**Hand-over after the customer visit: driverless pallet stacker**

The customer is a specialist maker of warehouse trucks that sells through dealers. Its buyers run parts stores with narrow aisles and can't find drivers for the night shift. They want a battery truck that fetches, carries, stacks and charges by itself. They plan 200 a year, at a middle price: cost matters, but not above uptime.

**Load**
- 1,500 kg at 500 mm from the fork face.
- Their own nine-foot plastic pallet is 1,300 x 1,100 x 170 mm and weighs up to 1,000 kg loaded. It is picked up from a 1,100 mm side, through two openings 340 mm wide and 135 mm high beside a 90 mm middle foot. It must also be set down on the floor.
- Fork tops to at least 2,700 mm. Under the mezzanine they must reach 1,300 mm with no part of the truck above 2,600 mm.
- Dealers stock hook-on forks to ISO 2328, class 2B.

**Room**
- Right-angle stacking in a 3,500 mm aisle, with 100 mm to spare on each side.
- At most 1,200 mm wide, and 2,600 mm high when travelling.
- At most 2,500 kg without load, for the upper floor.

**Duty**
- Dry indoor concrete that falls up to 2%.
- Travel at 4 km/h or more; lift the full load at 0.1 m/s or more.
- Four hours' work between charges. The 24 V, 100 A docks meet the truck's left side, centred 162 mm above the floor.

**People and service**
- Pedestrians share the aisles, so ISO 3691-4 applies.
- Dealers' mechanics have hand tools and a hoist. Parts that wear must come off without cutting or welding.

# The design

**A wide pallet, a narrow truck**

The pallet settles the layout. Legs outside an 1,100 mm pallet, with 85 mm wheels, make a truck of at least 1,270 mm, and the limit is 1,200. The legs must therefore stay behind a pallet that stands on the floor.

A counterbalanced truck does that, but carries its load ahead of the wheels all the time. With the fork face 130 mm ahead of the load axle and the pallet 20 mm off the heels, the far corner swings at √(1,450² + 550²) = 1,551 mm. The rear corner swings at 1,862. With 200 mm of clearance the aisle is 3,613 mm, which is too much.

So the mast reaches. It runs out 500 mm to set the load down and draws it back over the legs to travel. The load's corner then swings at 1,098 mm and the aisle falls to 3,160. Reached out, the fork face stands 15 mm ahead of the load wheels. A pantograph on a fixed mast would reach too, but its depth keeps the load farther forward even when folded.

**What keeps it upright**

Reached out, the rated load's centre lies 630 mm ahead of the load axle: 1,500 x 0.63 = 945 kg m. The customer's pallet gives 1,000 x 0.80 = 800. I estimate that the truck holds 1,810 kg m, still to be proved on a tilt table. Much of that is plain steel at the rear: a 76 mm ballast slab of about 245 kg behind the battery, a 51 mm bay floor, a 32 mm bulkhead and a rear counterweight. Flame-cut plate is cheap mass at 200 a year and needs no pattern.

A lead-acid battery would be ballast as well, but suits short top-up charges badly. I take lithium iron phosphate, 24 V and 280 Ah.

**Free lift under the mezzanine**

In a plain two-stage mast the inner mast rises half as far as the forks. At 1,300 mm a 2,050 mm mast would stand 2,050 + 625 = 2,675 mm high. A middle ram therefore lifts the carriage first, 2:1 over two leaf chains, for 1,480 mm. Two side cylinders then raise the inner mast by 1,470.

Pressure sets the order. With about 210 kg of carriage and forks, the 70 mm ram needs 2 x 1,710 x 9.81 / 3,848 mm², and its crosshead's weight brings this to 8.8 MPa. The two 35 mm cylinders also lift 180 kg of inner mast: 1,890 x 9.81 / 1,924 mm² = 9.6 MPa. The bores also match the speeds: 15.6 l/min gives 135 mm/s in either stage before leakage. The pump needs 2.5 kW of oil power and gets a 3 kW motor.

**Rollers and their tracks**

The load stands 684 mm ahead of the mast's centre. Carriage rollers 350 mm apart take at most 14.7 x 684 / 350 / 2 = 14.4 kN each from the payload, and about 15.5 with the carriage. On 25 mm of flat tread that is 720 MPa. S355 track settles without further flow up to about 820, so for strength sawn S355 channel needs no separate strip.

The reach rollers stand 600 mm apart, and the front pair takes 14.7 x 1,284 / 600 = 31.5 kN from the payload. With mast and carriage each front roller takes about 19.4 kN, or 800 MPa. That is too close for a track that works all day, so a strip of 450 HB wear steel lies on the flange. The rear rollers press 540 MPa into the upper flange, which is strong enough but would wear and is welded in, so a second strip lines it. Both are screwed where no roller runs and slide out at the rail's nose once the mast is rolled out.

Welding moves the rails. Acetal plugs in the roller stubs take the side thrust, on shims of 0 to 3.8 mm picked after welding. At full lift the inner mast hangs between rollers only 386 mm apart; the upper ones run on a welded rib, with set screws behind it.

**One wheel that drives and steers**

Two driven wheels could steer by their difference, but need two traction motors and gearboxes. One wheel on the centre line, turned 90°, swings the truck about the middle of its load axle, which the aisle figure relies on.

Rolling resistance of 2% and a 2% slope ask 3,750 x 9.81 x 0.04 x 0.125 = 184 N m. The 2.5 kW motor gives 10.7 N m at 2,230 rpm; through 21:1 at 90% that is about 200 N m, at 5.0 km/h. For steering I estimate 13.5 kN on the empty truck's drive tyre, so scrubbing takes about 0.6 x 13,500 x 0.025 = 200 N m. The servo gives 1.27 x 250 x 0.85 = 270.

Grip is scarcer than peak torque. With the load reached out, the drive tyre keeps an estimated 4.8 kN, hence 2.9 kN of grip. The two sprung casters are set to only 0.5 kN each so as not to rob it.

The slewing ring's seat is cut after the chassis is welded. Spigoted pillars fix the steering gears' centres.

**Reaching, and holding still**

One cylinder, bore 45 and rod 30, moves the mast. Reliefs of 65 bar on the bore side and 115 on the rod side hold it to about 10 kN either way. Poppet valves lock it, and polyurethane buffers stop it before the piston bottoms.

**Steel that a small shop can make**

At 200 a year casting patterns and injection moulds hardly pay. Frame and masts are mainly laser-cut, flame-cut and sawn S355, welded; gauge bars hold the reach rails apart in the jig. Shafts and hubs are turned. The red covers are vacuum-formed ABS. The fork bars get milled ISO 2328 class 2B lips, so standard forks can be bought. Tyres, casters, motors, gearboxes, valves and cylinders are bought too.

**Seeing people, pallets and the dock**

A lidar on a portal tower looks over the lowered mast. Two safety scanners sit on the rear corners with their beam at 187 mm. The dock's height puts the charging block's top at 177, just below it. A contact edge backs them up. A sprung flap and a switch tell whether the pallet is home, and lift pressure weighs it.

A stop opens two contactors in series, takes the torque off traction and steering, drops the brake and cuts the valves' supply.

**Hoses and leads that move**

The lift hose, with two leads strapped to it, hangs in a loop between front wall and mast, so the reach only rolls the loop. The ram's hose and the fork lead each hang in a further loop to the inner mast. The fork lead then runs over a pulley beside the chain sheaves.

**Building and opening it**

The chassis is welded, machined and painted first, then gets its wheels, drive and power panel. The mast is built aside and rolled into the legs from the front. Forks, bumper, scanners and battery follow, then doors and lid, tower, rear cover, control box and sensor head. The battery hoists straight up, 13 mm clear of the ballast. Tyres and bearings are pressed on the bench, and each load wheel slides on whole.

**Check against the brief**

- 1,500 kg at 500 mm, and the 1,000 kg pallet: to be tested on the tilt table.
- Pallet openings and setting down: met; lowered blades stand 50 mm high at the heel and about 70 at the tip, in openings 135 high; each 122 mm blade has at least 54 mm free on either side, and the pallet's rear edge clears the load wheels by 35 mm.
- Fork height: met, 3,000 mm against 2,700.
- Mezzanine: met as long as the ram moves first, which is to be tested; the truck is then 2,362 mm high with the forks at 1,300. At the end of free lift the backrest reaches 2,548, still under 2,600.
- Aisle: met, 3,160 mm of 3,500. Width: met, 1,053 mm of 1,200, over the cap screws. Travelling height: met, 2,362 mm of 2,600.
- Mass: about 2,250 kg of 2,500, to be weighed.
- Travel speed: met body first, at 5.0 km/h against 4. Missed forks first: no safety-rated sensor looks that way, so the truck creeps at 0.3 m/s.
- Lifting speed: about 0.13 m/s by calculation, to be tested.
- Four hours: 0.9 kW x 4 h = 3.6 kWh against 6.7 in the battery. The mean draw is an estimate, to be tested.
- 2% floors: the one braked wheel should hold on 3.5%, to be tested.
- Dock height: met, contacts centred at 162 mm. ISO 2328 forks: met, with a 407 mm carriage that starts 152 mm above the forks' underside. But a plain stock fork has no seat for the tip sensor; the customer must be asked whether dealers will stock forks with one.
- ISO 3691-4: to be tested; forks first, only the creep speed protects people. Before release, safety scanners on the legs' noses must watch that way and, once braking is tested, allow 4 km/h. Their fields must be worked out, and their room too, as a pallet clears the wheels by only 35 mm.
- Service: missed in part. Wear strips and wheels unscrew, and the side pads once the inner mast is out, but the masts' own roller tracks are welded in. Before release all these tracks, ribs included, need screwed strips as well; the masts get deeper for them, so roller loads and tipping must be worked out again. Tyres and wheel bearings need a press, so dealers must get whole wheels as spares.
- Price: not costed; the parts must be priced for 200 a year before release. Uptime: not shown; the lives of the wearing parts must be worked out and tested.

Other weak spots: lift pressure shows weight, not where the load's centre lies, so the load chart must be obeyed. Before release the drive plate must get a strain sensor that stops reaching out and lifting before the drive wheel gets too light; the tilt table gives its limit, and must show that so thick a plate strains enough to be read. Only 0.8 MPa separates the two lift stages; seal and roller friction must be worked out, and a sequence valve added if it can upset their order. The blades are set back 1°, but may sag about 1.9° at full height, so before release they must be set back by at least the sag. The model doesn't yet have the changes due before release: it still has the masts' welded roller tracks and ribs and the blades' 1°, and lacks the scanners on the legs' noses and the strain sensor on the drive plate.

design.py (build123d, millimetres) builds the pieces and their assembly, and ends with product, the parts list, where each made piece names the folder of its shop programs. Part 1 of 7:

FILE: design.py
"""Driverless reach stacker, 1,500 kg. x runs from the load axle to the rear; the left side is -y."""

from functools import cache
from math import asin, atan2, cos, degrees, dist, hypot, radians, sin, tan

from build123d import *


# Stock plate and sheet
T1, T1_5, T2, T3, T5, T6, T10, T13, T19, T25, T32, T38, T51, T76 = 1.21, 1.52, 1.9, 3.04, 4.76, 6.35, 9.53, 12.7, 19.05, 25.4, 31.75, 38.1, 50.8, 76.2
EDGE_BREAK = 0.4  # on the cut edges that a hand meets

# Metric screws: pitch, clearance hole, socket head, button head
PITCH = {3: 0.5, 4: 0.7, 5: 0.8, 6: 1, 8: 1.25, 10: 1.5, 12: 1.75, 16: 2}
CLEAR = {3: 3.4, 4: 4.5, 5: 5.5, 6: 6.6, 8: 9, 10: 11, 12: 13.5, 16: 17.5}
CAP_HEAD = {3: 5.5, 4: 7, 5: 8.5, 6: 10, 8: 13, 10: 16, 12: 18, 16: 24}
BUTTON_HEAD = {4: 7.6, 5: 9.5, 6: 10.5, 8: 14, 10: 17.5}
SUNK_HEAD = 2.24  # ISO 10642, times the thread
WASHER = {6: (6.4, 12, 1.6), 10: (10.5, 20, 2)}  # ISO 7089

# Travel
STEER, STEER_STOP = 90, 95
REACH, FREE_LIFT, MAST_LIFT = 500, 1480, 1470
FORK_LOW, FORK_RAISED = 50, 438  # top of the lowered forks, and how far they stand above that
PAYLOAD, LOAD_CENTRE = 1500, 500
CREEP_HEIGHT = 500  # with its forks above this the truck creeps

# Load wheels
WHEEL_D, WHEEL_W, TRACK, RIM_D = 230, 85, 961, 190
WHEEL_IN, AXLE_Z = (TRACK - WHEEL_W) / 2, WHEEL_D / 2
BEARING_BORE, BEARING_D, BEARING_W, BEARING_GAP = 40, 90, 23, 12  # 6308
BEARING_SEAT, TYRE_BORE = BEARING_D - 0.03, RIM_D - 0.2  # press fits
SEAT_LIMITS = [-0.015, 0.015]  # keep the bearing seats inside 90 N7, since the outer rings turn under load
AXLE_SPIGOT, AXLE_COLLAR, LOCKNUT_W = 50, 16, 9
HUB_LAND, SPACER_RIB = BEARING_D - 10, (BEARING_D - 11, 4)  # the rib centres the spacer in the hub until the axle is through
HUB_W, CAP_SCREW_CIRCLE = WHEEL_W - T3, 116
CLIP_W, CLIP_GROOVE = 1.75, 1.85  # DIN 471 on 40 mm

# Legs and frame
HALF = 425
INNER, STRADDLE = HALF - T19, HALF + T1_5  # tower and bumper straddle the frame with room, and shims take it up
LEG_Z, LEG_DEPTH, LEG_W, LEG_FROM, LEG_END, NOSE_X = 103, 133.35, 63.5, 135, 1130, -105
LEG_TOP = LEG_Z + LEG_DEPTH
CHANNEL_W, CHANNEL_WALL, SHALLOW = 114.3, 12.7, 44.45
RAIL_X, RAIL_MITRE = -32, 20
RAIL_END, SHOE_X, SHOE_W = 1240, -10, 38.1  # the shoe backs the lower flange
STRIP_T, STRIP_SCREW_XS = T6, (5, 604, 1205)  # the wear strips on both flanges are screwed where no roller runs
RAIL_W = CHANNEL_W + 2 * STRIP_T
RAIL_Z, RAIL_WEB, RAIL_TIP, RAIL_LOW = LEG_TOP - RAIL_W / 2, INNER - CHANNEL_WALL, INNER - SHALLOW, LEG_TOP - RAIL_W
STRIP_Y = (RAIL_WEB + RAIL_TIP) / 2
BODY_X, BODY_TOP, TAIL_X, BAY_Z = 950, 940, 1610, 270
BULKHEAD_X = 1244
BAY_FROM, BAY_FLOOR, BULKHEAD_BACK = BODY_X + T25, BAY_Z + T51, BULKHEAD_X + T32
SHOULDER, WAIST = (1390, 908), (1463, 753)  # where the side plate's rear edge turns
DECK_Z, DECK_END = 298, 1686  # drive plate
DECK_TOP = DECK_Z + T38
DECK_WAYS = [(1335, -225, 70), (1585, -362, 25), (1585, 362, 25), (1325, -355, 40)]  # hose and cable holes
DECK_DRAINS = [(x, s * 175) for x in (1310, 1660) for s in (-1, 1)]
WEIGHT_H, WEIGHT_END, WEIGHT_CHAMFER = 152.4, 1698, 87
WEIGHT_BOLTS = [(1652, y) for y in (-315, 0, 315)]
BAY_X, BATTERY_BOLTS = 1070, (120, 650)  # the battery hoists clear of the open lid
BATTERY, BATTERY_FOOT, BATTERY_FLANGE = (170, 600, 495), 10, 690
BALLAST_HALF, BALLAST_TOP, BALLAST_WAY, BALLAST_EYES = 395, 935, 80, (-220, 180)
BALLAST_BOLTS = [(-330, 420), (300, 420), (300, 880)]
HOSE_SLOT_AT, HOSE_SLOT = (-225, 195), (150, 56)
LIFT_WAY, LEAD_WAY, WALL_WAY = (-244, 478, 50), (374, 734), (385, 734)  # the lift hose and two leads pass the bulkhead, and the leads the front wall
LOOP_PLANE, LOOP_LOW, WALL_ELBOW_Z = 365, 390, 680  # the loop that hangs between front wall and mast

# Doors
DOOR_FROM, DOOR_TO, DOOR_LOW, DOOR_HIGH, DOOR_GAP, DOOR_T = 977, 1230, 302, 900, 2, T6
HINGE_W, HINGE_H, HINGE_T, KNUCKLE, HINGE_HOLES, HINGE_ZS = 80, 54, 4, 5, (48, 32), (375, 695, 803)
DOOR_OPEN, LID_OPEN = (156.7, 157.4), 105.1  # the left and the right door meet the tower posts, and the lid leans on its lower crossbar
NAMEPLATE, NAMEPLATE_AT = (130, 103), (1090, 830)
FINGER_HOLE, FINGER_AT = 22, (1005, 550)
TAB, TAB_HOLE = (32, 30), 20  # welded screw tabs
HINGE_X, LOCK_X, LOCK_Z = DOOR_TO + DOOR_GAP / 2, DOOR_FROM - DOOR_GAP + TAB_HOLE, 600

# Bumper, scanners and charging contacts
BUMPER_FROM, BUMPER_END, BUMPER_HALF, BUMPER_R, EDGE_W, EDGE_H = 1150, 1810, 480, 125, 15, 26
BUMPER_TOP = DECK_Z - WEIGHT_H
BUMPER_BOLT_XS, BUMPER_BOLT_Z, BUMPER_LUG = (1217, 1291), 198, (134, 76)
BUMPER_SCREWS = [(1655, y) for y in (-200, 200)]
GUARD_Z, GUARD_W, GUARD_H, GUARD_DEPTH, GUARD_SCREWS = 151, 104, 124, 92, (80, 0)
GUARD_SLOT, GUARD_JACKS = 14, (84, 90)  # slots set a scanner's height and roll, and four set screws its pitch
SCANNER_OUT, SCANNER_SCREWS, SCANNER_LEAD = 55, (0, 36), 92
CHARGER_X, CHARGER_Z, CHARGER, CHARGER_RAMP, CHARGER_SCREWS = 1476, 147, (268, 30, 30), 32, [(-116, 10), (116, 10)]  # it lies 10 mm under the scanners' beam
CONTACT, CONTACT_XS, CHARGER_WAY = (84, 20, 3), (-57, 57), (0, 15)
PILOT_L = 14  # the short pilot contact makes last and breaks first

# Casters
CASTER_D, CASTER_W, CASTER_H, CASTER_TRAIL, CASTER_X, CASTER_Y, CASTER_BOLTS = 150, 50, 205, 30, 1480, 295, (110, 110)

# Drive and steering unit
DRIVE_X, DRIVE_D, DRIVE_W = 1460, 250, 100
DRIVE_Z, WHEEL_BOLT_CIRCLE, RIM_FACE, RIM_WEB, RIM_PILOT = DRIVE_D / 2, 98, 20, 14, 60
LAY_Y, HELICAL_RATIO, BEVEL_RATIO = 78, 3.5, 6
SLEW_D, SLEW_RACE, SLEW_BORE, SLEW_H, SLEW_SEAT, SLEW_OUTER_CIRCLE, SLEW_INNER_CIRCLE = 275, 225, 170, 35, 3, 252, 196
MODULE, GEAR_TEETH, PINION_TEETH, GEAR_W, BACKLASH, PLANETARY_RATIO = 3, 100, 20, 25, 0.3, 50
GEAR_Z = DECK_TOP + SLEW_H
GEAR_TOP, GEAR_CENTRES = GEAR_Z + GEAR_W, MODULE * (GEAR_TEETH + PINION_TEETH) / 2
MOTOR_D, MOTOR_H, MOTOR_FLANGE, MOTOR_SHAFT = 165, 260, 12, 25
BRAKE_D, BRAKE_H, BRAKE_CIRCLE, ENCODER_SCREWS = 136, 52, 116, (70, 0)
PINION_ANGLE, PILLAR_D, PILLAR_H, PILLARS = -50, 25, 66, [(0, -75), (0, 75), (68, 0)]
PILLAR_SEAT, PILLAR_SPIGOT = (16, 6), (15.92, 5)  # the pillars' spigots set the gears' centre distance
PLANETARY_W, PLANETARY_H, PLANETARY_PILOT, PLANETARY_CIRCLE, PINION_BORE, KEY, KEYWAY_DEPTH = 90, 110, 80, 100, 20, 6, 2.8
SERVO_W, SERVO_H, SERVO_CIRCLE, SERVO_SHAFT = 60, 125, 70, 14
ARM_REACH, ARM_W, ARM_SCREW, POST_R, POST_D, POST_H, SWITCH_OFFSET = 178, 28, (126, 26), 172, 31, 76, 26
ARM_ANGLE = PINION_ANGLE + 180
POST_ANGLE = STEER_STOP + degrees(asin((POST_D + ARM_W) / 2 / POST_R))

# Rollers and their stubs
ROLLER_D, ROLLER_W, TREAD_W, TREAD_OVER = 88, 23, 28, 3  # 0.9 of play in the tracks; the tread overhangs the inner ring
STUB_SPIGOT, STUB_COLLAR, STUB_END, SIDE_PLAY = 12, 6, 4, 0.5
PLUG_D, PLUG_L, PLUG_OUT, PLUG_SHIM = 25, 12, 2, T2  # shims of 0 to 3.8 under the thrust plugs are picked after welding, and take up 3.8 either way in a track's gauge
PLUG_DEPTH = PLUG_L - PLUG_OUT + PLUG_SHIM
MAST_COLLAR, MAST_SPIGOT, MAST_SEAT = 10, (11.8, 5), (12, 6)  # blind, so that the thrust plugs' track stays whole
STUB_LENGTH = STUB_COLLAR + ROLLER_W + STUB_END
STUB_ROOM = STUB_LENGTH + PLUG_OUT + SIDE_PLAY

# Reach carriage
MAST_X, MAST_TOP = 554, 2050
OUTER_W, OUTER_WALL, DEEP = 120.65, 15.875, 101.6
MAST_FRONT, OUTER_BACK, MAST_BACK = MAST_X - OUTER_W / 2, MAST_X + OUTER_W / 2, MAST_X + CHANNEL_W / 2
CHEEK_OUT = RAIL_WEB - STUB_ROOM
MAST_HALF = CHEEK_OUT - T19
FOOT_Z, CROSS_X, CARRIAGE_DECK_END, CARRIAGE_TOP, CHEEK_TOP = 56, 700, 1005, 250, 500
FOOT_TOP = FOOT_Z + T19
REACH_ROLLER_XS = (MAST_X, MAST_X + 600)
CARRIAGE_END = REACH_ROLLER_XS[1] + 50
STOP_BLOCK, STOP_SCREWS, BUFFER_D, BUFFER_H, BUFFER_UP = (T19, 63.5, 25.4), (0, 34), 25, 10, 13
STOP_XS = (MAST_X - REACH - ROLLER_D / 2 - BUFFER_H - T19 / 2, REACH_ROLLER_XS[1] + ROLLER_D / 2 + BUFFER_H + T19 / 2)
REACH_SWITCH_XS, REACH_SWITCH_Z, SWITCH_GAP, TARGET = (810, 770), 86, 2, (T25, T19, 30)  # mast in and mast out; under the rail they face air between their targets
TARGET_XS = (REACH_SWITCH_XS[0], REACH_SWITCH_XS[1] - REACH)
LUG_REACH, LUG_W, EYE_W, PIN_D, REACH_PIN_X = 65, 70, 36, 25, 530
REACH_Z, REACH_ANCHOR_X = FOOT_TOP + LUG_REACH, BULKHEAD_X - LUG_REACH
TAIL_BAR_X, TAIL_BAR_H, CROSS_WAY = 975, 46, (-85, 115)
HOSE, BRANCH_HOSE, HEAVY, PHASE, TRUNK, LEAD, THIN = 16, 12, 13, 11, 8, 5, 3  # hoses of 10 and 6 bore, and cables
HOSE_BEND = {HOSE: 65, BRANCH_HOSE: 50}  # least radii of SAE 100R17 hose, 210 bar
P_CLIP_OFFSET, P_CLIP_T, P_CLIP_W = 18, 2, 15  # DIN 3016
DRAW_WIRE, DRAW_WIRE_SCREWS, HEIGHT_WIRE_AT, REACH_WIRE_AT = (60, 60, 56), (76, 0), (545, 125), (150, 228)
WIRE_OUTLET = (-17, 0, DRAW_WIRE[2] + 4)
CARRIAGE_JUNCTION_AT = (-200, 195)
TEE_AT, TEE, TEE_SCREWS = (662, 70), (30, 64, 28), (48, 0)

# Mast
OUTER_TOP, CAP_Z = MAST_TOP - T19 - 5, MAST_TOP - T19
PAD_PLAY, PAD_SHIM = 0.3, 0.91  # shims of 0.3 to 1.52 are picked to leave this play
INNER_HALF = MAST_HALF - DEEP - T5 - PAD_SHIM - PAD_PLAY
PAD, PAD_FOOT, PAD_HOLE, PAD_SCREWS = (CHANNEL_W, 150, T5), 55, 62, [(-25, 70), (25, 70)]  # one round each foot roller's stub
FOOT_ROLLER_Z, CARRIAGE_ROLLER_ZS = 135, (135, 485)
OUTER_WEB, TOP_BLOCK, TOP_BLOCK_SCREWS, ROD_WAY = MAST_HALF - OUTER_WALL, (88, 69.85, 47.625), (62, 40), 35  # holds a roller in the outer channel's top
TOP_ROLLER_BORE, TOP_ROLLER_D, TOP_ROLLER_W, TOP_CLIP_ROOT, TOP_CLIP_W = 35, 72, 29, 33, 1.5  # NUTR35 and DIN 471
TOP_ROLLER_Z, TOP_ROLLER_OFF, TOP_STUB_L = OUTER_TOP - TOP_BLOCK[1] / 2, 7, OUTER_WEB - TOP_BLOCK[2] - INNER_HALF - PLUG_OUT - SIDE_PLAY
TOP_COLLAR = TOP_STUB_L - STUB_END - TOP_ROLLER_W
RIB, RIB_Z, RIB_PLAY, BACKUP_Z, BACKUP_L = (T13, 34.925), 440, 0.4, 1950, 30  # the inner mast's rib runs between top roller and back-up screw
RIB_X = MAST_X - TOP_ROLLER_OFF + TOP_ROLLER_D / 2 + RIB_PLAY + RIB[0] / 2
ROD_BUSH, ROD_FLANGE, ROD_FLOAT, CAP_WEB = (12, 7.3), (24, 3), 2, 7  # the rods' ends float under the caps
HEIGHT_CAM, HEIGHT_CAM_Y, HEIGHT_SWITCH_AT = (T25, 63.5), 200, (477, 330)
TOP_TIE_Z, TOP_TIE_END, MID_TIE_Z, MID_TIE_H = 1983, 724, 1070, 63.5
TIE_HALF, TIE_ROOT, TIE_BOW = 328, 262, 85
INNER_TIE_BOW, TONGUE, LOW_TIE_Z, ANCHOR_TIE_Z, LOOP_X, LOOP_Y = 77, 54, 280, 960, 660, 80
RISER_Y, RISER_TOP, HANGING_AT = 322, 1280, (684, 235)  # the lift hose behind the mast
FEED_TEE_Y, FEED_TEE, FEED_TEE_SCREWS = 304, (82, 40, 28), (0, 22)
SIDE_RAM_Y, SIDE_RAM_D, SIDE_RAM_BORE, SIDE_ROD_D, SIDE_RAM_H, SIDE_PORT_Z = 300, 45, 35, 30, 1700, 45
GLAND_Z, GLAND_SCREWS = 1680, (60, 0)
TOP_SWITCH_Y, TOP_SWITCH_Z = 252, RIB_Z + MAST_LIFT - 10  # the rib leaves it at the end of the lift
RAM_X, RAM_D, RAM_BORE, ROD_D, RAM_TOP, ROD_OUT = 580, 83, 70, 50, 1190, 30
RAM_Z, ROD_TOP = LOW_TIE_Z + T51, RAM_TOP + ROD_OUT + FORK_RAISED / 2
CROSSHEAD, SOCKET_DEPTH, AXLE_UP = (76.2, 95.25, 156), 20, 80
CROSSHEAD_Z = ROD_TOP - SOCKET_DEPTH
SHEAVE_Z, SHEAVE_D, SHEAVE_FLANGE, SHEAVE_W, CHAIN_Y, CHAIN_H = CROSSHEAD_Z + AXLE_UP, 110, 132, 36, 70, 15
CHAIN_R = (SHEAVE_D + CHAIN_H) / 2
PULLEY_Y, PULLEY_W, PULLEY_BORE, CHAIN_GUARD_W, CHAIN_GUARD_SCREWS = 104, 22, 25, 236, (0, 60)

# Fork carriage, heights from the forks' underside
FORK_X, FORK_L, FORK_T, FORK_W, FORK_Y, HEEL_RS = 370, 1150, 40, 122, 270, (20, 50)
FORK_Z = FORK_LOW - FORK_T + FORK_RAISED
TIP_T, TIP_BEVEL, TAPER_L = 16, 3, 700
FORK_SET = 1  # nothing tilts; the blades rise by this angle against their sag under load
BAR_X, BAR_H, BAR_HALF = FORK_X + FORK_T, 101.6, 340
BAR_LOW, CARRIAGE_H, HOOK_SPAN, LIP, LIP_ANGLE, NOTCH = 152, 407, 410, (16, 13), 20, (16, 8)  # ISO 2328 class 2B
BAR_BACK, BAR_HIGH, LIP_FOOT = BAR_X + T38, BAR_LOW + CARRIAGE_H, LIP[0] + LIP[1] * tan(radians(LIP_ANGLE))
NOTCH_YS = (-270, -220, -170, -120, 120, 170, 220, 270)
TIP_SENSOR, TIP_POCKET, TIP_ROOF, TIP_SCREWS, GROOVE, GROOVE_TOP = (32, 20, 7), (58, 22), 8, (16, 0), (5, 6), 280  # the tip sensor and its lead's groove
HOOK, HOOK_PLAY, LATCH_X, LATCH_LIFT = (38.1, 70, 47.625), 1, 10.5, 7
ROLLER_PLATE_OUT, ROLLER_PLATE_END = INNER_HALF - CHANNEL_WALL - STUB_ROOM, 602
ROLLER_PLATE_IN = ROLLER_PLATE_OUT - T19
LOWERED = FORK_LOW - FORK_T
ANCHOR_PLATE_Z, ANCHOR_PLATE_END, JUNCTION_AT, JUNCTION_SCREWS, FLAP_LEAD_AT = 175, 540, (474, -100), (0, 104), (468, -28)
BACKREST_X, BACKREST_W, BACKREST_T, BACKREST_FROM, BACKREST_TOP, BACKREST_RAIL_Z, BACKREST_R = 416, 50.8, 9.525, 290, 1058, 680, 30
BACKREST_BOLT_ZS, SLAT_YS = (324, 476), (-172, 0, 172)
BACKREST_HALF = BAR_HALF + WASHER[10][2]  # washers pack the room between hoop and carriage
FLAP_Z, FLAP, FLAP_SCREWS, FLAP_OUT, FLAP_ROOT, FLAP_LEAN, FLAP_WINDOW = 474, (110, 444), (90, 0), 30, 34, 10, (86, 60)  # pallet flap
FLAP_R, FLAP_SWING, EAR, EAR_Y = 6.35, 8.7, (100, 40), 53
FLAP_SWITCH_Z, SWITCH_LUG_Y = 60, 36
CAMERA, CAMERA_SCREWS, CAMERA_Z = (110, 32, 30), (96, 0), 190

# Covers
LID_H, LID_WALL, LID_R, DRAFT, LID_END, LID_GAP, LID_HINGE_Y = 60, 3, 14, 3, 1257, 4, 300
LID_TOP, LID_CLEAR = BODY_TOP + LID_H, 1
LID_SCREW_X, DECK_SCREW_X, DECK_SCREW_Y, SPACER_D = 1000, 1358, 200, 16
COVER_X, COVER_END, COVER_LOW, COVER_TOP, COVER_WALL, COVER_R, COVER_EDGE, COVER_LEAN, COVER_GAP = 1392, 1702, 300, 948, 4, 110, 30, 1.5, 2
RAMP_END = 1458
STAY_Y, STAY_W, STAY_T, STAY_FOOT, STAY_SCREW_ZS, STAY_BOLT_XS = 255, 50, T10, 85, (400, 860), (1626, 1656)
TILLER_X, TILLER_D, TILLER_H, TILLER_WALL, TILLER_CIRCLE = 1558, 160, 42, 8, 120

# Tower
TUBE_W, TUBE_H, TUBE_WALL, TUBE_R = 76.2, 38.1, 3.175, 6
TOWER_X, TOWER_FROM, KNEE_Z, BEAM_Z, KNEE_ANGLE = 1350, 660, 1735, 1952, 30
POST_Y = STRADDLE + T6 + TUBE_H / 2
BEAM_HALF = POST_Y - (BEAM_Z - KNEE_Z) * tan(radians(KNEE_ANGLE))
TOWER_BOLT_Z, TOWER_BOLTS, TOWER_FOOT, WAY_D = 729, (124, 86), (150, 150), 25
DOWEL, DOWEL_OUT, TOWER_DOWELS = (8, 24), 7, [(-26, -60), (26, -60)]  # the tower's feet are lowered onto them
CROSSBAR_ZS, TIE_ROD_X, TIE_ROD_Z, TIE_ROD_D = (1300, 1600), 1328, 1105, 19.05
BEAM_TOP = BEAM_Z + TUBE_H / 2
BOSS_D, BOSS_H, BOSS_THREAD, BOSS_Y, BOX_WAY_Y = 25, 41, 16, 195, 120

# Control box
BOX_X, BOX_END, BOX_HALF, BOX_LOW, BOX_CHIN, BOX_SHOULDER, BOX_TOP, BOX_SLOPE = TOWER_X + TUBE_H / 2 + BOSS_H, 1663, 240, 1238, 1213, 1638, 1735, 27
BOX_RIDGE, BOX_CHIN_XS = BOX_HALF - (BOX_TOP - BOX_SHOULDER) * tan(radians(BOX_SLOPE)), (1500, 1555)
BOX_TAB_ZS, BOX_FRONT_T = (1275, 1605), T6
STOP_AT, STOP_HOLE, BUTTON_X, BUTTON_ZS = (1556, 1460), 22.3, 1638, (1536, 1565)
STATUS_LIGHT, STATUS_SCREWS = (240, 94, 6), (220, 0)
SCREEN, SCREEN_Z, SCREEN_SCREWS = (350, 245, 16), 1470, (330, 225)
SCREEN_BODY, SCREEN_GLASS = (296, 196, 35), (305, 200, 2)
SPEAKER_X, SPEAKER_SCREWS = 1608, (62, 62)

# Sensor head
HEAD_X, HEAD_END, HEAD_HALF, HEAD_LOW, HEAD_TOP, HEAD_BROW, HEAD_RIDGE_X = 1312, 1640, 120, 2098, 2290, 2232, 1403
NECK_X, NECK_W, NECK_TOP, NECK_ARM, NECK_SCREWS = 1291, 68, 2162, 1440, [(1340, 2142), (1420, 2132)]
NECK_HALF = HEAD_HALF + WASHER[6][2]  # washers pack the room between neck and head
HEAD_TAB_XS, CLINCH_HOLE = (1375, 1600), 8.7
LIDAR_X, LIDAR_D, LIDAR_H, LIDAR_CIRCLE, LEVEL_D, LEVEL_CIRCLE = 1484, 88, 66, 60, 128, 110
LAMP_X, LAMP_D, LAMP_BASE, LAMP_H, LAMP_SCREWS = 1492, 56, 62, 104, (30, 0)
SPOT_X, SPOT_Y, SPOT_DROP, SPOT, SPOT_TILT, SPOT_SCREWS = 1428, 70, 68, (62, 46, 60), 27, (36, 0)
HANGER_X, HANGER_DROP, HANGER_TILT, HANGER_W, HANGER_CAMERA, HANGER_SCREWS = 1598, 75, 35, 54, 38, [(-24, -15), (-24, 15)]
HEAD_WAY_X, HEAD_LEADS = 1350, [(LAMP_X, 0), (SPOT_X, -SPOT_Y), (SPOT_X, SPOT_Y), (HANGER_X + 18, 0)]

# Power panel and the units on it and in the control box: centre (y, z), size, screw pattern
PANEL_FROM, PANEL_TO, PANEL_LOW, PANEL_HIGH = -372, 218, 520, 925
PANEL_FACE = BULKHEAD_BACK + T10
PANEL_BOLTS = [(y, z) for y in (-358, 204) for z in (534, 700, 911)]
BATTERY_WAY = (42, 885, 50)
POWER_UNITS = {
    "traction": ((-270, 820), (140, 180, 70), (120, 160)),
    "pump": ((132, 820), (115, 180, 70), (95, 160)),
    "second contactor": ((-164, 850), (60, 110, 70), (0, 92)),
    "first contactor": ((-97, 850), (60, 110, 70), (0, 92)),
    "fuse": ((-30, 850), (40, 120, 40), (0, 102)),
    "steering fuse": ((-145, 750), (100, 30, 32), (84, 0)),
    "control fuse": ((-25, 750), (100, 30, 32), (84, 0)),
    "steering": ((-285, 620), (100, 150, 40), (80, 132)),
    "relays": ((-200, 625), (45, 130, 45), (0, 112)),
    "converter": ((85, 620), (100, 150, 38), (80, 132)),
}
BOX_UNITS = {
    "computer": ((-95, 1480), (200, 150, 60), (180, 130)),
    "safety": ((115, 1480), (120, 130, 75), (100, 112)),
    "switch": ((0, 1330), (110, 80, 32), (92, 0)),
    "router": ((0, 1660), (130, 80, 32), (112, 0)),
}
UNIT_FOOT, BOX_JUNCTION_AT = 5, (125, 1368)
BOARD_AT, BOARD, BOARD_HOLES, STANDOFF_H = (-100, 660), (140, 90, 1.6), [(x, y) for x in (-65, 0, 65) for y in (-40, 40)], 10
BOARD_SUPPLY, BOARD_LOGIC, BOARD_BUSES, BOARD_COILS = (45, 35), (25.5, 36), [(-20, 35), (-42, 35)], [(x, -35) for x in range(-50, 51, 20)]  # its plugs

# Hydraulic unit
TANK_AT, TANK, TANK_FOOT, TANK_SCREWS, MOUNT_D, MOUNT_H = (1421, 300), (220, 180, 290), 4, (252, 130), 30, 20
TANK_Z = DECK_TOP + MOUNT_H
PUMP_H, PUMP_W, PUMP_MOTOR_D, PUMP_MOTOR_H, PUMP_BOLTS = 55, 140, 127, 225, (112, 112)
BLOCK_AT, BLOCK, BLOCK_BOLTS = (1470, -326), (152, 133.35, 63.5), [(-64, 54), (64, -54), (64, 54)]
VALVE_XS, VALVE_YS, RELIEF_Y, GALLERY_Z, CROSS_Z, PORT_THREAD = (-38, 0, 38), (-14, 24), -46, 15, 41, 12  # the rows: tank, pressure, reliefs
GALLERY, TANK_LINK, PLUG_FACE = (16, BLOCK[0] / 2 + VALVE_XS[-1] + 7), (8, BLOCK[1] / 2 + VALVE_YS[0]), 18
LIFT_DRILLING, REACH_DRILLING = (12, BLOCK[1] / 2 - VALVE_YS[0]), (12, BLOCK[1] / 2 - RELIEF_Y - 4)
CAVITY, NOSE_DRILLING, CAVITY_NOSE, SPOT_FACE = (18.5, 30), (12, BLOCK[2] - GALLERY_Z), (12.5, BLOCK[2] - GALLERY_Z - 1), (28, 0.5)
SEAL_LEADS, LEAD_ANGLE = [(22, SPOT_FACE[1]), (14, 31.4)], 60  # diameter and depth of the cones that lead a cartridge's two seals in

# Load
PALLET, PALLET_X, PALLET_DECK, PALLET_FOOT = (1300, 1100, 170), -455, 35, 160
MIDDLE_FOOT_W = 90
STACK, STACK_XS, TRAY_PITCH = (620, 960, 836), (-740, -115), 44


# Ways of facing: each turns a piece's z that way
UP, DOWN = Location(), Rot(180, 0, 0)
REARWARD, FORWARD = Location(Plane.YZ), Rot(0, 0, 180) * Location(Plane.YZ)
LEFTWARD, RIGHTWARD = Location(Plane.XZ), Rot(0, 0, 180) * Location(Plane.XZ)
SIDES, OUTWARD = (-1, 1), {-1: LEFTWARD, 1: RIGHTWARD}
ON_BASE, CUT = (Align.CENTER, Align.CENTER, Align.MIN), Mode.SUBTRACT


def grid(dx, dy):
    """The corners of a screw pattern; two points if one side is 0."""
    return sorted({(i * dx / 2 + 0, j * dy / 2 + 0) for i in SIDES for j in SIDES})


def circle(d, count, start=0):
    """Evenly spaced points on a bolt circle."""
    return [(d / 2 * cos(radians(start + k * 360 / count)), d / 2 * sin(radians(start + k * 360 / count))) for k in range(count)]


def on(place, points, z=0):
    """The points as places on a face."""
    return [place * Pos(x, y, z) for x, y in points]


def outboard(x, y, z):
    """A left and a right place, each facing outward."""
    return [Pos(x, s * y, z) * OUTWARD[s] for s in SIDES]


def flanks(x, y, z, thickness):
    """A left and a right place for one upright plate whose inner face lies at y."""
    return [Pos(x, -y, z) * LEFTWARD, Pos(x, y + thickness, z) * LEFTWARD]


def outline(*corners):
    """A face through corners (x, y) or (x, y, radius)."""
    points, path = [Vector(*c[:2]) for c in corners], []
    for k, corner in enumerate(corners):
        p = points[k]
        if len(corner) > 2 and corner[2]:
            a, b = (points[k - 1] - p).normalized(), (points[(k + 1) % len(points)] - p).normalized()
            half = radians(a.get_angle(b)) / 2
            run = corner[2] / tan(half)
            path.append((p + a * run, p + (a + b).normalized() * (corner[2] / sin(half) - corner[2]), p + b * run))
        else:
            path.append((p, None, p))
    edges = []
    for (start, middle, end), following in zip(path, path[1:] + path[:1]):
        if middle is not None:
            edges.append(Edge.make_three_point_arc(start, middle, end))
        if (following[0] - end).length > 1e-6:
            edges.append(Edge.make_line(end, following[0]))
    face = Face(Wire(edges))
    return face if face.normal_at().Z > 0 else -face


def mirrored(*corners):
    """The corners, then their mirror images in y on the way back."""
    return [*corners, *[(c[0], -c[1], *c[2:]) for c in corners[::-1] if c[1]]]


def shifted(points, by):
    """An open line of points, moved sideways to its left."""
    ways = [(Vector(*b) - Vector(*a)).normalized() for a, b in zip(points, points[1:])]
    normals = [Vector(-w.Y, w.X) for w in (ways[0], *ways, ways[-1])]
    return [tuple(Vector(*p) + (a + b) * (by / (1 + a.dot(b))))[:2] for p, a, b in zip(points, normals, normals[1:])]


def folded(points, thickness, radius):
    """The section of a sheet that lies to the left of the points, with bends of that inside radius."""
    turns = [0, *[(b[0] - a[0]) * (c[1] - b[1]) - (b[1] - a[1]) * (c[0] - b[0]) for a, b, c in zip(points, points[1:], points[2:])], 0]
    right = [(*p, t and radius + thickness * (t > 0)) for p, t in zip(points, turns)]
    left = [(*p, t and radius + thickness * (t < 0)) for p, t in zip(shifted(points, thickness), turns)]
    return outline(*right, *left[::-1])


def lathe_profile(*points):
    """Half a section through (diameter, z), to revolve about z."""
    return Plane.XZ * outline(*[(p[0] / 2, *p[1:]) for p in points])


def edge_break(thickness):
    """Thin sheet keeps half of its thickness as a land."""
    return min(EDGE_BREAK, round(thickness / 4, 1))


def break_edges(sheet, thickness):
    """Chamfers the outline and the openings of a flat or folded sheet on both faces."""
    across = lambda edge: abs(edge.length - thickness) < 0.01
    cuts = sheet.faces().filter_by(lambda face: any(map(across, face.edges())))
    chamfer([edge for edge in cuts.edges() if not across(edge)], edge_break(thickness))


def break_ends(bar, axis, ends=(0, -1)):
    """Chamfers a bar's sawn ends: 0 is the first along the axis, -1 the last."""
    chamfer([edge for end in ends for edge in bar.faces().sort_by(axis)[end].edges()], EDGE_BREAK)


def drill(d, places, depth=None):
    """Plain holes: right through, or so deep from each place."""
    with Locations(*places):
        Hole(d / 2, depth)


def passage(places, d, depth):
    """Drilled holes that end in the drill's point."""
    with Locations(*places):
        add(Solid.revolve(lathe_profile((0, 0), (d, 0), (d, -depth), (0, -depth - 0.3 * d)), 360, Axis.Z), mode=CUT)


def tap(d, places, depth, pitch=None):
    """Blind tapped holes, drilled three pitches deeper; gives their threads."""
    pitch = pitch or PITCH[d]
    core, end = round(d - pitch + 0.01, 1), depth + 3 * pitch
    tool = Solid.revolve(lathe_profile((0, 0), (d, 0), (d, -depth), (core, -depth), (core, -end), (0, -end - 0.3 * core)), 360, Axis.Z)
    with Locations(*places):
        add(tool, mode=CUT)
    return [thread(d, place, depth, pitch) for place in places]


def fine_holes(places, wall, d=12, pitch=1):
    """Through holes with a fine thread, M12 x 1 for a switch; gives their threads."""
    drill(d, places, wall)
    return [thread(d, place, wall, pitch) for place in places]


def sink(d, places):
    """Countersunk through holes for ISO 10642 screws."""
    with Locations(*places):
        CounterSinkHole(CLEAR[d] / 2, SUNK_HEAD * d / 2, counter_sink_angle=90)


def thread(d, place, length, pitch=None, male=False):
    """A thread that runs from the place against its z."""
    ends = [[round(v, 3) for v in p.position] for p in (place, place * Pos(0, 0, -length))]
    return {"male": male, "d": d, "pitch": pitch or PITCH[d], "from": ends[0], "to": ends[1]}


def threaded(part, threads):
    """The finished piece, with its list of threads."""
    piece = part.part
    piece.threads = threads
    return piece


def channel(width, depth, t=CHANNEL_WALL):
    """A channel's section: its back on the x axis, open toward +y."""
    w = width / 2
    return outline((-w, 0), (w, 0), (w, depth), (w - t, depth), (w - t, t), (t - w, t), (t - w, depth), (-w, depth))


def teeth(count):
    """The outline of an involute spur gear, pressure angle 20 degrees, with a tooth on +x."""
    r, pressure = MODULE * count / 2, radians(20)
    base, root, tip = r * cos(pressure), r - 1.25 * MODULE, r + MODULE
    involute = lambda radius: (roll := (max(radius / base, 1) ** 2 - 1) ** 0.5) - asin(roll / hypot(1, roll))
    half = lambda radius: radians(90 / count) - BACKLASH / 4 / r + involute(r) - involute(radius)
    at = lambda radius, angle: Vector(radius * cos(angle), radius * sin(angle))
    start, step, edges = max(base, root), radians(360 / count), []
    radii = [start + (tip - start) * f for f in (0, 0.12, 0.35, 0.65, 1)]
    for a in (k * step for k in range(count)):
        edges.append(Edge.make_line(at(root, a - step + half(root)), at(root, a - half(root))))
        edges.append(Edge.make_line(at(tip, a - half(tip)), at(tip, a + half(tip))))
        for s in SIDES:
            edges.append(Edge.make_spline([at(x, a + s * half(x)) for x in radii]))
            if base > root:
                edges.append(Edge.make_line(at(root, a + s * half(root)), at(base, a + s * half(root))))
    return Face(Wire(edges))


# ---------------------------------------------------------------- Chassis


def side_plate(charger):
    """Leg web and body side in one plate; the origin is on the floor under the load axle."""
    nose_z = AXLE_Z - AXLE_SPIGOT - 5
    with BuildPart() as part:
        with BuildSketch():
            add(outline((RAIL_X + 20, LEG_TOP), (BODY_X, LEG_TOP), (BODY_X, BODY_TOP), (SHOULDER[0], BODY_TOP), (*SHOULDER, 60), (*WAIST, 120), (WAIST[0], DECK_Z, 20),
                        (TAIL_X, DECK_Z), (TAIL_X, LEG_Z), (LEG_FROM, LEG_Z, 40), (50, nose_z, 50), (-55, nose_z, 50), (NOSE_X, AXLE_Z + 20, 40)))
            with Locations(((DOOR_FROM + DOOR_TO) / 2, (DOOR_LOW + DOOR_HIGH) / 2)):
                RectangleRounded(DOOR_TO - DOOR_FROM + 2 * DOOR_GAP, DOOR_HIGH - DOOR_LOW + 2 * DOOR_GAP, 10 + DOOR_GAP, mode=CUT)
        extrude(amount=T19)
        break_edges(part, T19)
        drill(AXLE_SPIGOT, [(0, AXLE_Z)])
        drill(5, [(HINGE_X + x, z + y) for z in HINGE_ZS for x, y in grid(*HINGE_HOLES) if x > 0])
        drill(10, on(Pos(TOWER_X, TOWER_BOLT_Z), grid(*TOWER_BOLTS)))
        drill(WAY_D, [(TOWER_X, TOWER_BOLT_Z)])
        drill(DOWEL[0], on(Pos(TOWER_X, TOWER_BOLT_Z), TOWER_DOWELS))
        drill(10, [(x, BUMPER_BOLT_Z) for x in BUMPER_BOLT_XS])
        if charger:
            drill(6, on(Pos(CHARGER_X, CHARGER_Z), CHARGER_SCREWS))
            drill(WAY_D, on(Pos(CHARGER_X, CHARGER_Z), [CHARGER_WAY]))
    return part.part


@cache
def make_left_side_plate():
    return side_plate(charger=True)


@cache
def make_right_side_plate():
    return side_plate(charger=False)


def rail_nose(side):
    """The way that a rail's mitred end faces."""
    return side * tan(radians(RAIL_MITRE)), 0, -1


def rail(side):
    """A reach rail along z from its mitred nose; local x is down on the left rail and up on the right one."""
    with BuildPart() as part:
        with BuildSketch(Plane.XY.offset(-RAIL_W)):
            add(channel(RAIL_W, SHALLOW))
        extrude(amount=RAIL_END - RAIL_X + RAIL_W)
        split(bisect_by=Plane((0, 0, 0), z_dir=rail_nose(side)), keep=Keep.BOTTOM)
        break_ends(part, Axis((0, 0, 0), rail_nose(side)), [-1])
        drill(8, [p for x in STOP_XS for p in on(LEFTWARD * Pos(0, x - RAIL_X), grid(*STOP_SCREWS[::-1]))], CHANNEL_WALL)
        drill(CLEAR[5], [Pos(-side * RAIL_W / 2, INNER - STRIP_Y, x - RAIL_X) * Rot(0, -side * 90, 0) for x in STRIP_SCREW_XS], CHANNEL_WALL)
        drill(5, [Pos(side * RAIL_W / 2, INNER - STRIP_Y, x - RAIL_X) * Rot(0, side * 90, 0) for x in STRIP_SCREW_XS], CHANNEL_WALL)
    return part.part


@cache
def make_left_rail():
    return rail(-1)


@cache
def make_right_rail():
    return rail(1)


@cache
def make_rail_shoe():
    """Its y runs outward."""
    with BuildPart() as part:
        Box(RAIL_END - SHOE_X, SHOE_W, RAIL_LOW - LEG_Z, align=(Align.MIN, Align.CENTER, Align.MIN))
        drill(CLEAR[5], [(x - SHOE_X, STRIP_Y - INNER + SHOE_W / 2) for x in STRIP_SCREW_XS])
    return part.part


@cache
def make_wear_strip():
    """The front roller's track. It slides out at the rail's nose when it is worn."""
    with BuildPart() as part:
        Box(RAIL_END - SHOE_X, RAIL_WEB - RAIL_TIP, STRIP_T, align=(Align.MIN, Align.CENTER, Align.MIN))
        drill(5, [(x - SHOE_X, 0) for x in STRIP_SCREW_XS])
    return part.part


@cache
def make_upper_wear_strip():
    """The rear roller's track, screwed up into the rail's upper flange from inside the rail; z points down."""
    with BuildPart() as part:
        Box(RAIL_END - SHOE_X, RAIL_WEB - RAIL_TIP, STRIP_T, align=(Align.MIN, Align.CENTER, Align.MIN))
        sink(5, on(UP, [(x - SHOE_X, 0) for x in STRIP_SCREW_XS], STRIP_T))
    return part.part


@cache
def make_switch_target():
    with BuildPart() as part:
        Box(*TARGET, align=(Align.CENTER, Align.MAX, Align.MAX))
    return part.part


@cache
def make_leg_channel():
    with BuildPart() as part:
        with BuildSketch():
            add(channel(LEG_DEPTH, LEG_W))
        extrude(amount=LEG_END - LEG_FROM)
    return part.part


@cache
def make_leg_cap():
    with BuildPart() as part:
        with BuildSketch():
            Rectangle(LEG_W, LEG_DEPTH)
        extrude(amount=T10)
        drill(10, [(0, 0)])  # vent
    return part.part


@cache
def make_leg_top():
    """Covers rail and leg and ends in the wheel's fender; y runs outward from the side plate's outer face."""
    inside, end, nose = RAIL_TIP - HALF, LEG_END + T10, RAIL_X + 20
    with BuildPart() as part:
        with BuildSketch():
            add(outline((nose, inside, 8), (BODY_X, inside), (BODY_X, 0), (end, 0), (end, LEG_W, 8), (-60, LEG_W, 20), (-60, 15, 15), (nose, 0, 10)))
        extrude(amount=T10)
        break_edges(part, T10)
    return part.part


@cache
def make_front_wall():
    with BuildPart() as part:
        with BuildSketch():
            Rectangle(2 * INNER, BODY_TOP - BAY_Z, align=(Align.CENTER, Align.MIN))
        extrude(amount=T25)
        break_edges(part, T25)
        drill(19, [(LOOP_PLANE, WALL_ELBOW_Z - BAY_Z)])
        drill(WAY_D, on(Pos(0, -BAY_Z), [WALL_WAY]))
    return part.part


@cache
def make_battery_floor():
    with BuildPart() as part:
        with BuildSketch():
            add(outline(*mirrored((BAY_FROM - BAY_X, INNER), (BULKHEAD_X - BAY_X, INNER))))
        extrude(amount=T51)
        tap(12, on(UP, grid(*BATTERY_BOLTS), T51), 24)
    return part.part


@cache
def make_bulkhead():
    with BuildPart() as part:
        with BuildSketch():
            add(outline((-INNER, LEG_Z), (INNER, LEG_Z), (INNER, BODY_TOP), (-INNER, BODY_TOP)))
            with Locations(HOSE_SLOT_AT):
                SlotOverall(*HOSE_SLOT, mode=CUT)
        extrude(amount=T32)
        break_edges(part, T32)
        for y, z, d in (BATTERY_WAY, LIFT_WAY, (*LEAD_WAY, WAY_D)):
            drill(d, [(y, z)])
        drill(CLEAR[16], BALLAST_BOLTS)
        tap(8, on(UP, PANEL_BOLTS, T32), 18)
        tap(5, [Pos(*REACH_WIRE_AT) * Pos(*p) * DOWN for p in grid(*DRAW_WIRE_SCREWS)], 10)
    return part.part


@cache
def make_ballast_slab():
    """Keeps the braked wheel loaded when the mast is out. The lift hose lies in its slot, and two eye bolts hoist it."""
    (y0, z0), (y1, z1) = ends = LIFT_WAY[:2], (LOOP_PLANE, WALL_ELBOW_Z)
    with BuildPart() as part:
        with BuildSketch():
            with Locations((0, (BAY_FLOOR + BALLAST_TOP) / 2)):
                RectangleRounded(2 * BALLAST_HALF, BALLAST_TOP - BAY_FLOOR, 15)
            with Locations(((y0 + y1) / 2, (z0 + z1) / 2)):
                SlotCenterToCenter(dist(*ends), BALLAST_WAY, degrees(atan2(z1 - z0, y1 - y0)), mode=CUT)
            with Locations((BALLAST_HALF, (z1 + LEAD_WAY[1]) / 2 - 10), (BATTERY_WAY[0], BALLAST_TOP - 15)):
                RectangleRounded(1.5 * BALLAST_WAY, 2 * BALLAST_WAY, 20, mode=CUT)
        extrude(amount=T76)
        tap(16, on(UP, BALLAST_BOLTS, T76) + [Pos(y, BALLAST_TOP, T76 / 2) * RIGHTWARD for y in BALLAST_EYES], 32)
    return part.part


PINION_PLACE = Rot(0, 0, PINION_ANGLE) * Pos(GEAR_CENTRES, 0)
POST_PLACES = [Rot(0, 0, ARM_ANGLE + s * POST_ANGLE) * Pos(POST_R, 0) * Rot(0, 0, -s * 90) for s in SIDES]


@cache
def make_drive_plate():
    """Carries the slewing ring in a milled seat; the origin is on the steering axis."""
    truck = Pos(-DRIVE_X, 0, T38)
    with BuildPart() as part:
        with BuildSketch():
            with Locations((-DRIVE_X, 0)):
                add(outline(*mirrored((BULKHEAD_BACK, INNER), (WAIST[0], INNER), (DECK_END, INNER - 12, 100))))
            Circle(SLEW_RACE / 2, mode=CUT)
        extrude(amount=T38)
        drill(SLEW_D + 0.1, [(0, 0, T38)], SLEW_SEAT)
        for x, y, d in DECK_WAYS:
            drill(d, on(truck, [(x, y)]))
        drill(CLEAR[16], on(truck, WEIGHT_BOLTS))
        drill(8.5, on(truck, DECK_DRAINS))
        tap(10, on(Pos(0, 0, T38 - SLEW_SEAT), circle(SLEW_OUTER_CIRCLE, 12, 15)), 20)
        drill(PILLAR_SEAT[0], on(PINION_PLACE, PILLARS, T38), PILLAR_SEAT[1])
        tap(10, on(PINION_PLACE, PILLARS, T38) + [p * Pos(0, 0, T38) for p in POST_PLACES], 24)
        tap(8, on(truck * Pos(*TANK_AT), grid(*TANK_SCREWS)) + on(truck * Pos(*BLOCK_AT), BLOCK_BOLTS) + on(truck, [(x, s * STAY_Y) for x in STAY_BOLT_XS for s in SIDES]), 18)
    return part.part


@cache
def make_caster_plate():
    with BuildPart() as part:
        with BuildSketch():
            add(outline((-75, -75, 12), (75, -75, 12), (75, INNER - CASTER_Y), (-75, INNER - CASTER_Y)))
        extrude(amount=T19)
        drill(10, grid(*CASTER_BOLTS))
    return part.part


@cache
def make_clevis_lug():
    with BuildPart() as part:
        with BuildSketch():
            add(outline((-LUG_W / 2, -LUG_REACH), (LUG_W / 2, -LUG_REACH), (LUG_W / 2, 32, 28), (-LUG_W / 2, 32, 28)))
        extrude(amount=T19)
        drill(PIN_D, [(0, 0)])
    return part.part


PIN_GRIP = EYE_W + 2 + 2 * T19


@cache
def make_clevis_pin():
    d, end = PIN_D - 0.1, PIN_GRIP + 0.5
    with BuildPart() as part:
        revolve(lathe_profile((0, 5), (30, 5), (31, 4.5), (31, 0), (d, 0), (d, -end), (23.9, -end), (23.9, -end - 1.5), (d, -end - 1.5), (d, -end - 4), (d - 2, -end - 5), (0, -end - 5)), Axis.Z)
    return part.part


@cache
def make_screw_tab():
    with BuildPart() as part:
        with BuildSketch():
            add(outline(*mirrored((0, TAB[1] / 2), (TAB[0], TAB[1] / 2, 8))))
        extrude(amount=T6)
        drill(6, [(TAB_HOLE, 0)])
    return part.part


BEARING_STACK, HUB_CAP_SCREWS = 2 * BEARING_W + BEARING_GAP, circle(CAP_SCREW_CIRCLE, 3, 73)


@cache
def make_wheel_axle():
    seat, d, spigot = AXLE_COLLAR + BEARING_STACK, BEARING_BORE, AXLE_SPIGOT - 0.3
    with BuildPart() as part:
        revolve(lathe_profile((0, -T19 + 1), (spigot - 2, -T19 + 1), (spigot, -T19 + 2), (spigot, 0), (62, 0), (62, 8), (52, 13), (52, AXLE_COLLAR),
                              (d, AXLE_COLLAR), (d, seat + 11), (d - 2, seat + 12), (0, seat + 12)), Axis.Z)
    return threaded(part, [thread(d, Pos(0, 0, seat + 12), 14, 1.5, male=True)])


@cache
def make_wheel_hub():
    first = HALF + AXLE_COLLAR - WHEEL_IN + BEARING_W
    d, land = BEARING_SEAT, HUB_LAND
    with BuildPart() as part:
        revolve(lathe_profile((d + 2, 0), (RIM_D - 2, 0), (RIM_D, 1), (RIM_D, HUB_W - 1), (RIM_D - 2, HUB_W), (d + 2, HUB_W), (d, HUB_W - 1), (d, first + BEARING_GAP),
                              (land, first + BEARING_GAP), (land, first), (d, first), (d, 1)), Axis.Z)
        tap(6, on(Pos(0, 0, HUB_W), HUB_CAP_SCREWS), 12)
    return part.part


@cache
def make_bearing_spacer():
    (rib, wide), bore = SPACER_RIB, BEARING_BORE + 0.5
    step = (BEARING_GAP - wide) / 2
    foot = [(bore, 1), (bore + 2, 0), (50, 0), (50, step), (rib - 1, step), (rib, step + 0.5)]
    with BuildPart() as part:
        revolve(lathe_profile(*foot, *[(d, BEARING_GAP - z) for d, z in foot[::-1]]), Axis.Z)
    return part.part


@cache
def make_hub_cap():
    with BuildPart() as part:
        with BuildSketch():
            Circle(RIM_D / 2 - 1)
        extrude(amount=T3)
        drill(CLEAR[6], HUB_CAP_SCREWS)
    return part.part


CHAMFER_MIDDLE = (WEIGHT_END - WEIGHT_CHAMFER / 2, HALF - WEIGHT_CHAMFER / 2)
GUARD_PLACES = [Pos(CHAMFER_MIDDLE[0], s * CHAMFER_MIDDLE[1], GUARD_Z) * Rot(0, 0, s * 45) * REARWARD for s in SIDES]

@cache
def make_counterweight():
    """The rear skirt; the origin is under the middle of its front face."""
    front = WEIGHT_END - WEIGHT_CHAMFER
    truck = Pos(-front, 0, -BUMPER_TOP)
    with BuildPart() as part:
        with BuildSketch():
            add(outline(*mirrored((0, HALF, 1), (WEIGHT_CHAMFER, HALF - WEIGHT_CHAMFER))))
        extrude(amount=WEIGHT_H)
        break_edges(part, WEIGHT_H)
        tap(16, on(truck, WEIGHT_BOLTS, DECK_Z), 30)
        tap(10, [p * DOWN for p in on(truck, BUMPER_SCREWS, BUMPER_TOP)], 20)
        tap(6, [p for guard in GUARD_PLACES for p in on(truck * guard * Pos(0, GUARD_H / 2), grid(*GUARD_SCREWS))], 12)
        drill(20, [truck * guard * Pos(0, SCANNER_LEAD) for guard in GUARD_PLACES], 75)
    return part.part


@cache
def make_bumper_plate():
    """The origin is at the side plates' rear end."""
    with BuildPart() as part:
        with BuildSketch():
            with Locations((-TAIL_X, 0)):
                add(outline(*mirrored((TAIL_X + 2, STRADDLE), (BUMPER_FROM, STRADDLE), (BUMPER_FROM, BUMPER_HALF), (BUMPER_END, BUMPER_HALF, BUMPER_R))))
        extrude(amount=T32)
        break_edges(part, T32)
        drill(CLEAR[10], on(Pos(-TAIL_X, 0), BUMPER_SCREWS))
    return part.part


BUMPER_LUG_X = sum(BUMPER_BOLT_XS) / 2


def bumper_lug(thickness):
    w, h = BUMPER_LUG
    with BuildPart() as part:
        with BuildSketch():
            add(outline((-w / 2, 0), (w / 2, 0), (w / 2, h, 15), (-w / 2, h, 15)))
        extrude(amount=thickness)
        drill(CLEAR[10], [(x - BUMPER_LUG_X, BUMPER_BOLT_Z - BUMPER_TOP) for x in BUMPER_BOLT_XS])
    return part.part


@cache
def make_bumper_lug():
    return bumper_lug(T10)


@cache
def make_bumper_shim():
    return bumper_lug(STRADDLE - HALF)


SCANNER_PLACE = Pos(0, GUARD_H - T3, SCANNER_OUT) * Rot(90, 0, 0)  # it hangs from the roof, window down


@cache
def make_scanner_guard():
    """Shelf, back and roof of a corner scanner; z points out from the counterweight."""
    half = GUARD_W / 2
    with BuildPart() as part:
        with BuildSketch(Plane((0, 0, 0), x_dir=(0, 0, 1), z_dir=(-1, 0, 0))):
            add(folded([(GUARD_DEPTH, GUARD_H), (0, GUARD_H), (0, 0), (GUARD_DEPTH, 0)], T3, T3))
        extrude(amount=half, both=True)
        with BuildSketch(Plane.XZ):
            add(outline((-half, 0), (half, 0), (half, GUARD_DEPTH, 48), (-half, GUARD_DEPTH, 48)))
        extrude(amount=-GUARD_H, mode=Mode.INTERSECT)
        with BuildSketch():
            with Locations(*on(Pos(0, GUARD_H / 2), grid(*GUARD_SCREWS))):
                SlotOverall(GUARD_SLOT, CLEAR[6], rotation=90)
        extrude(amount=T3, mode=CUT)
        drill(5, on(Pos(0, GUARD_H / 2, T3), grid(*GUARD_JACKS)), T3)
        drill(16, [(0, SCANNER_LEAD)])
        drill(CLEAR[4], on(SCANNER_PLACE, grid(*SCANNER_SCREWS)), T3)
    return part.part


@cache
def make_stop_block():
    with BuildPart() as part:
        Box(*STOP_BLOCK, align=ON_BASE)
        drill(CLEAR[8], grid(*STOP_SCREWS))
        tap(6, [Pos(T19 / 2, 0, BUFFER_UP) * REARWARD], 10)
    return part.part


# ---------------------------------------------------------------- Drive and steering


@cache
def make_drive_rim():
    """z runs from the wheel's middle toward the gearbox."""
    w, inside, web = DRIVE_W / 2, RIM_D - 24, RIM_FACE - RIM_WEB
    with BuildPart() as part:
        revolve(lathe_profile((inside, -w), (RIM_D - 2, -w), (RIM_D, 1 - w), (RIM_D, w - 1), (RIM_D - 2, w), (inside, w), (inside, RIM_FACE), (RIM_PILOT + 2, RIM_FACE),
                              (RIM_PILOT, RIM_FACE - 1), (RIM_PILOT, web), (inside, web)), Axis.Z)
        drill(CLEAR[12], circle(WHEEL_BOLT_CIRCLE, 5))
    return part.part


GEAR_BOLTS, MOTOR_BOLTS = circle(SLEW_INNER_CIRCLE, 8, 22.5), circle(SLEW_INNER_CIRCLE, 4, 45)
ARM_SCREWS = mirrored(ARM_SCREW)


@cache
def make_ring_gear():
    with BuildPart() as part:
        with BuildSketch():
            add(teeth(GEAR_TEETH))
            Circle(SLEW_BORE / 2, mode=CUT)
        extrude(amount=GEAR_W)
        with Locations(*on(UP, GEAR_BOLTS, GEAR_W)):
            CounterBoreHole(CLEAR[10] / 2, 9, 11)
        drill(8, MOTOR_BOLTS + on(Rot(0, 0, ARM_ANGLE), ARM_SCREWS))
    return part.part


@cache
def make_steering_pinion():
    with BuildPart() as part:
        with BuildSketch():
            add(teeth(PINION_TEETH))
            Circle(PINION_BORE / 2, mode=CUT)
            Rectangle(PINION_BORE / 2 + KEYWAY_DEPTH, KEY, align=(Align.MIN, Align.CENTER), mode=CUT)  # DIN 6885 keyway
        extrude(amount=GEAR_W)
    return part.part


@cache
def make_steering_mount():
    with BuildPart() as part:
        with BuildSketch():
            add(outline(*mirrored((-52, 93, 12), (20, 93, 16), (86, 16, 16))))
        extrude(amount=T13)
        drill(PLANETARY_PILOT + 0.1, [(0, 0)])
        with Locations(*[p * DOWN for p in on(UP, PILLARS)]):
            CounterBoreHole(CLEAR[10] / 2, PILLAR_SEAT[0] / 2, PILLAR_SEAT[1])
        drill(6, circle(PLANETARY_CIRCLE, 4, 45))
    return part.part


def sleeve(d, bore, length):
    with BuildPart() as part:
        revolve(lathe_profile((bore, 0), (d - 1, 0), (d, 0.5), (d, length - 0.5), (d - 1, length), (bore, length)), Axis.Z)
    return part.part


@cache
def make_steering_pillar():
    d, long = PILLAR_SPIGOT
    foot = [(CLEAR[10], -long), (d - 1, -long), (d, 0.5 - long), (d, 0), (PILLAR_D - 1, 0), (PILLAR_D, 0.5)]
    with BuildPart() as part:
        revolve(lathe_profile(*foot, *[(a, PILLAR_H - z) for a, z in foot[::-1]]), Axis.Z)
    return part.part


@cache
def make_stop_post():
    return sleeve(POST_D, CLEAR[10], POST_H)


@cache
def make_stop_arm():
    """The origin is on the steering axis."""
    (x, y), edge = ARM_SCREW, 16
    with BuildPart() as part:
        with BuildSketch():
            add(outline(*mirrored((x - edge, y + edge, 6), (x + edge, y + edge, 12), (x + edge + 8, ARM_W / 2, 6), (ARM_REACH, ARM_W / 2, 3))))
        extrude(amount=T10)
        drill(CLEAR[8], ARM_SCREWS)
    return part.part


@cache
def make_switch_tab():
    with BuildPart() as part:
        with BuildSketch():
            with Locations((SWITCH_OFFSET / 2, 0)):
                SlotCenterToCenter(SWITCH_OFFSET, PILLAR_D)
        extrude(amount=T5)
        drill(CLEAR[10], [(0, 0)])
        threads = fine_holes([Pos(SWITCH_OFFSET, 0, T5)], T5)
    return threaded(part, threads)
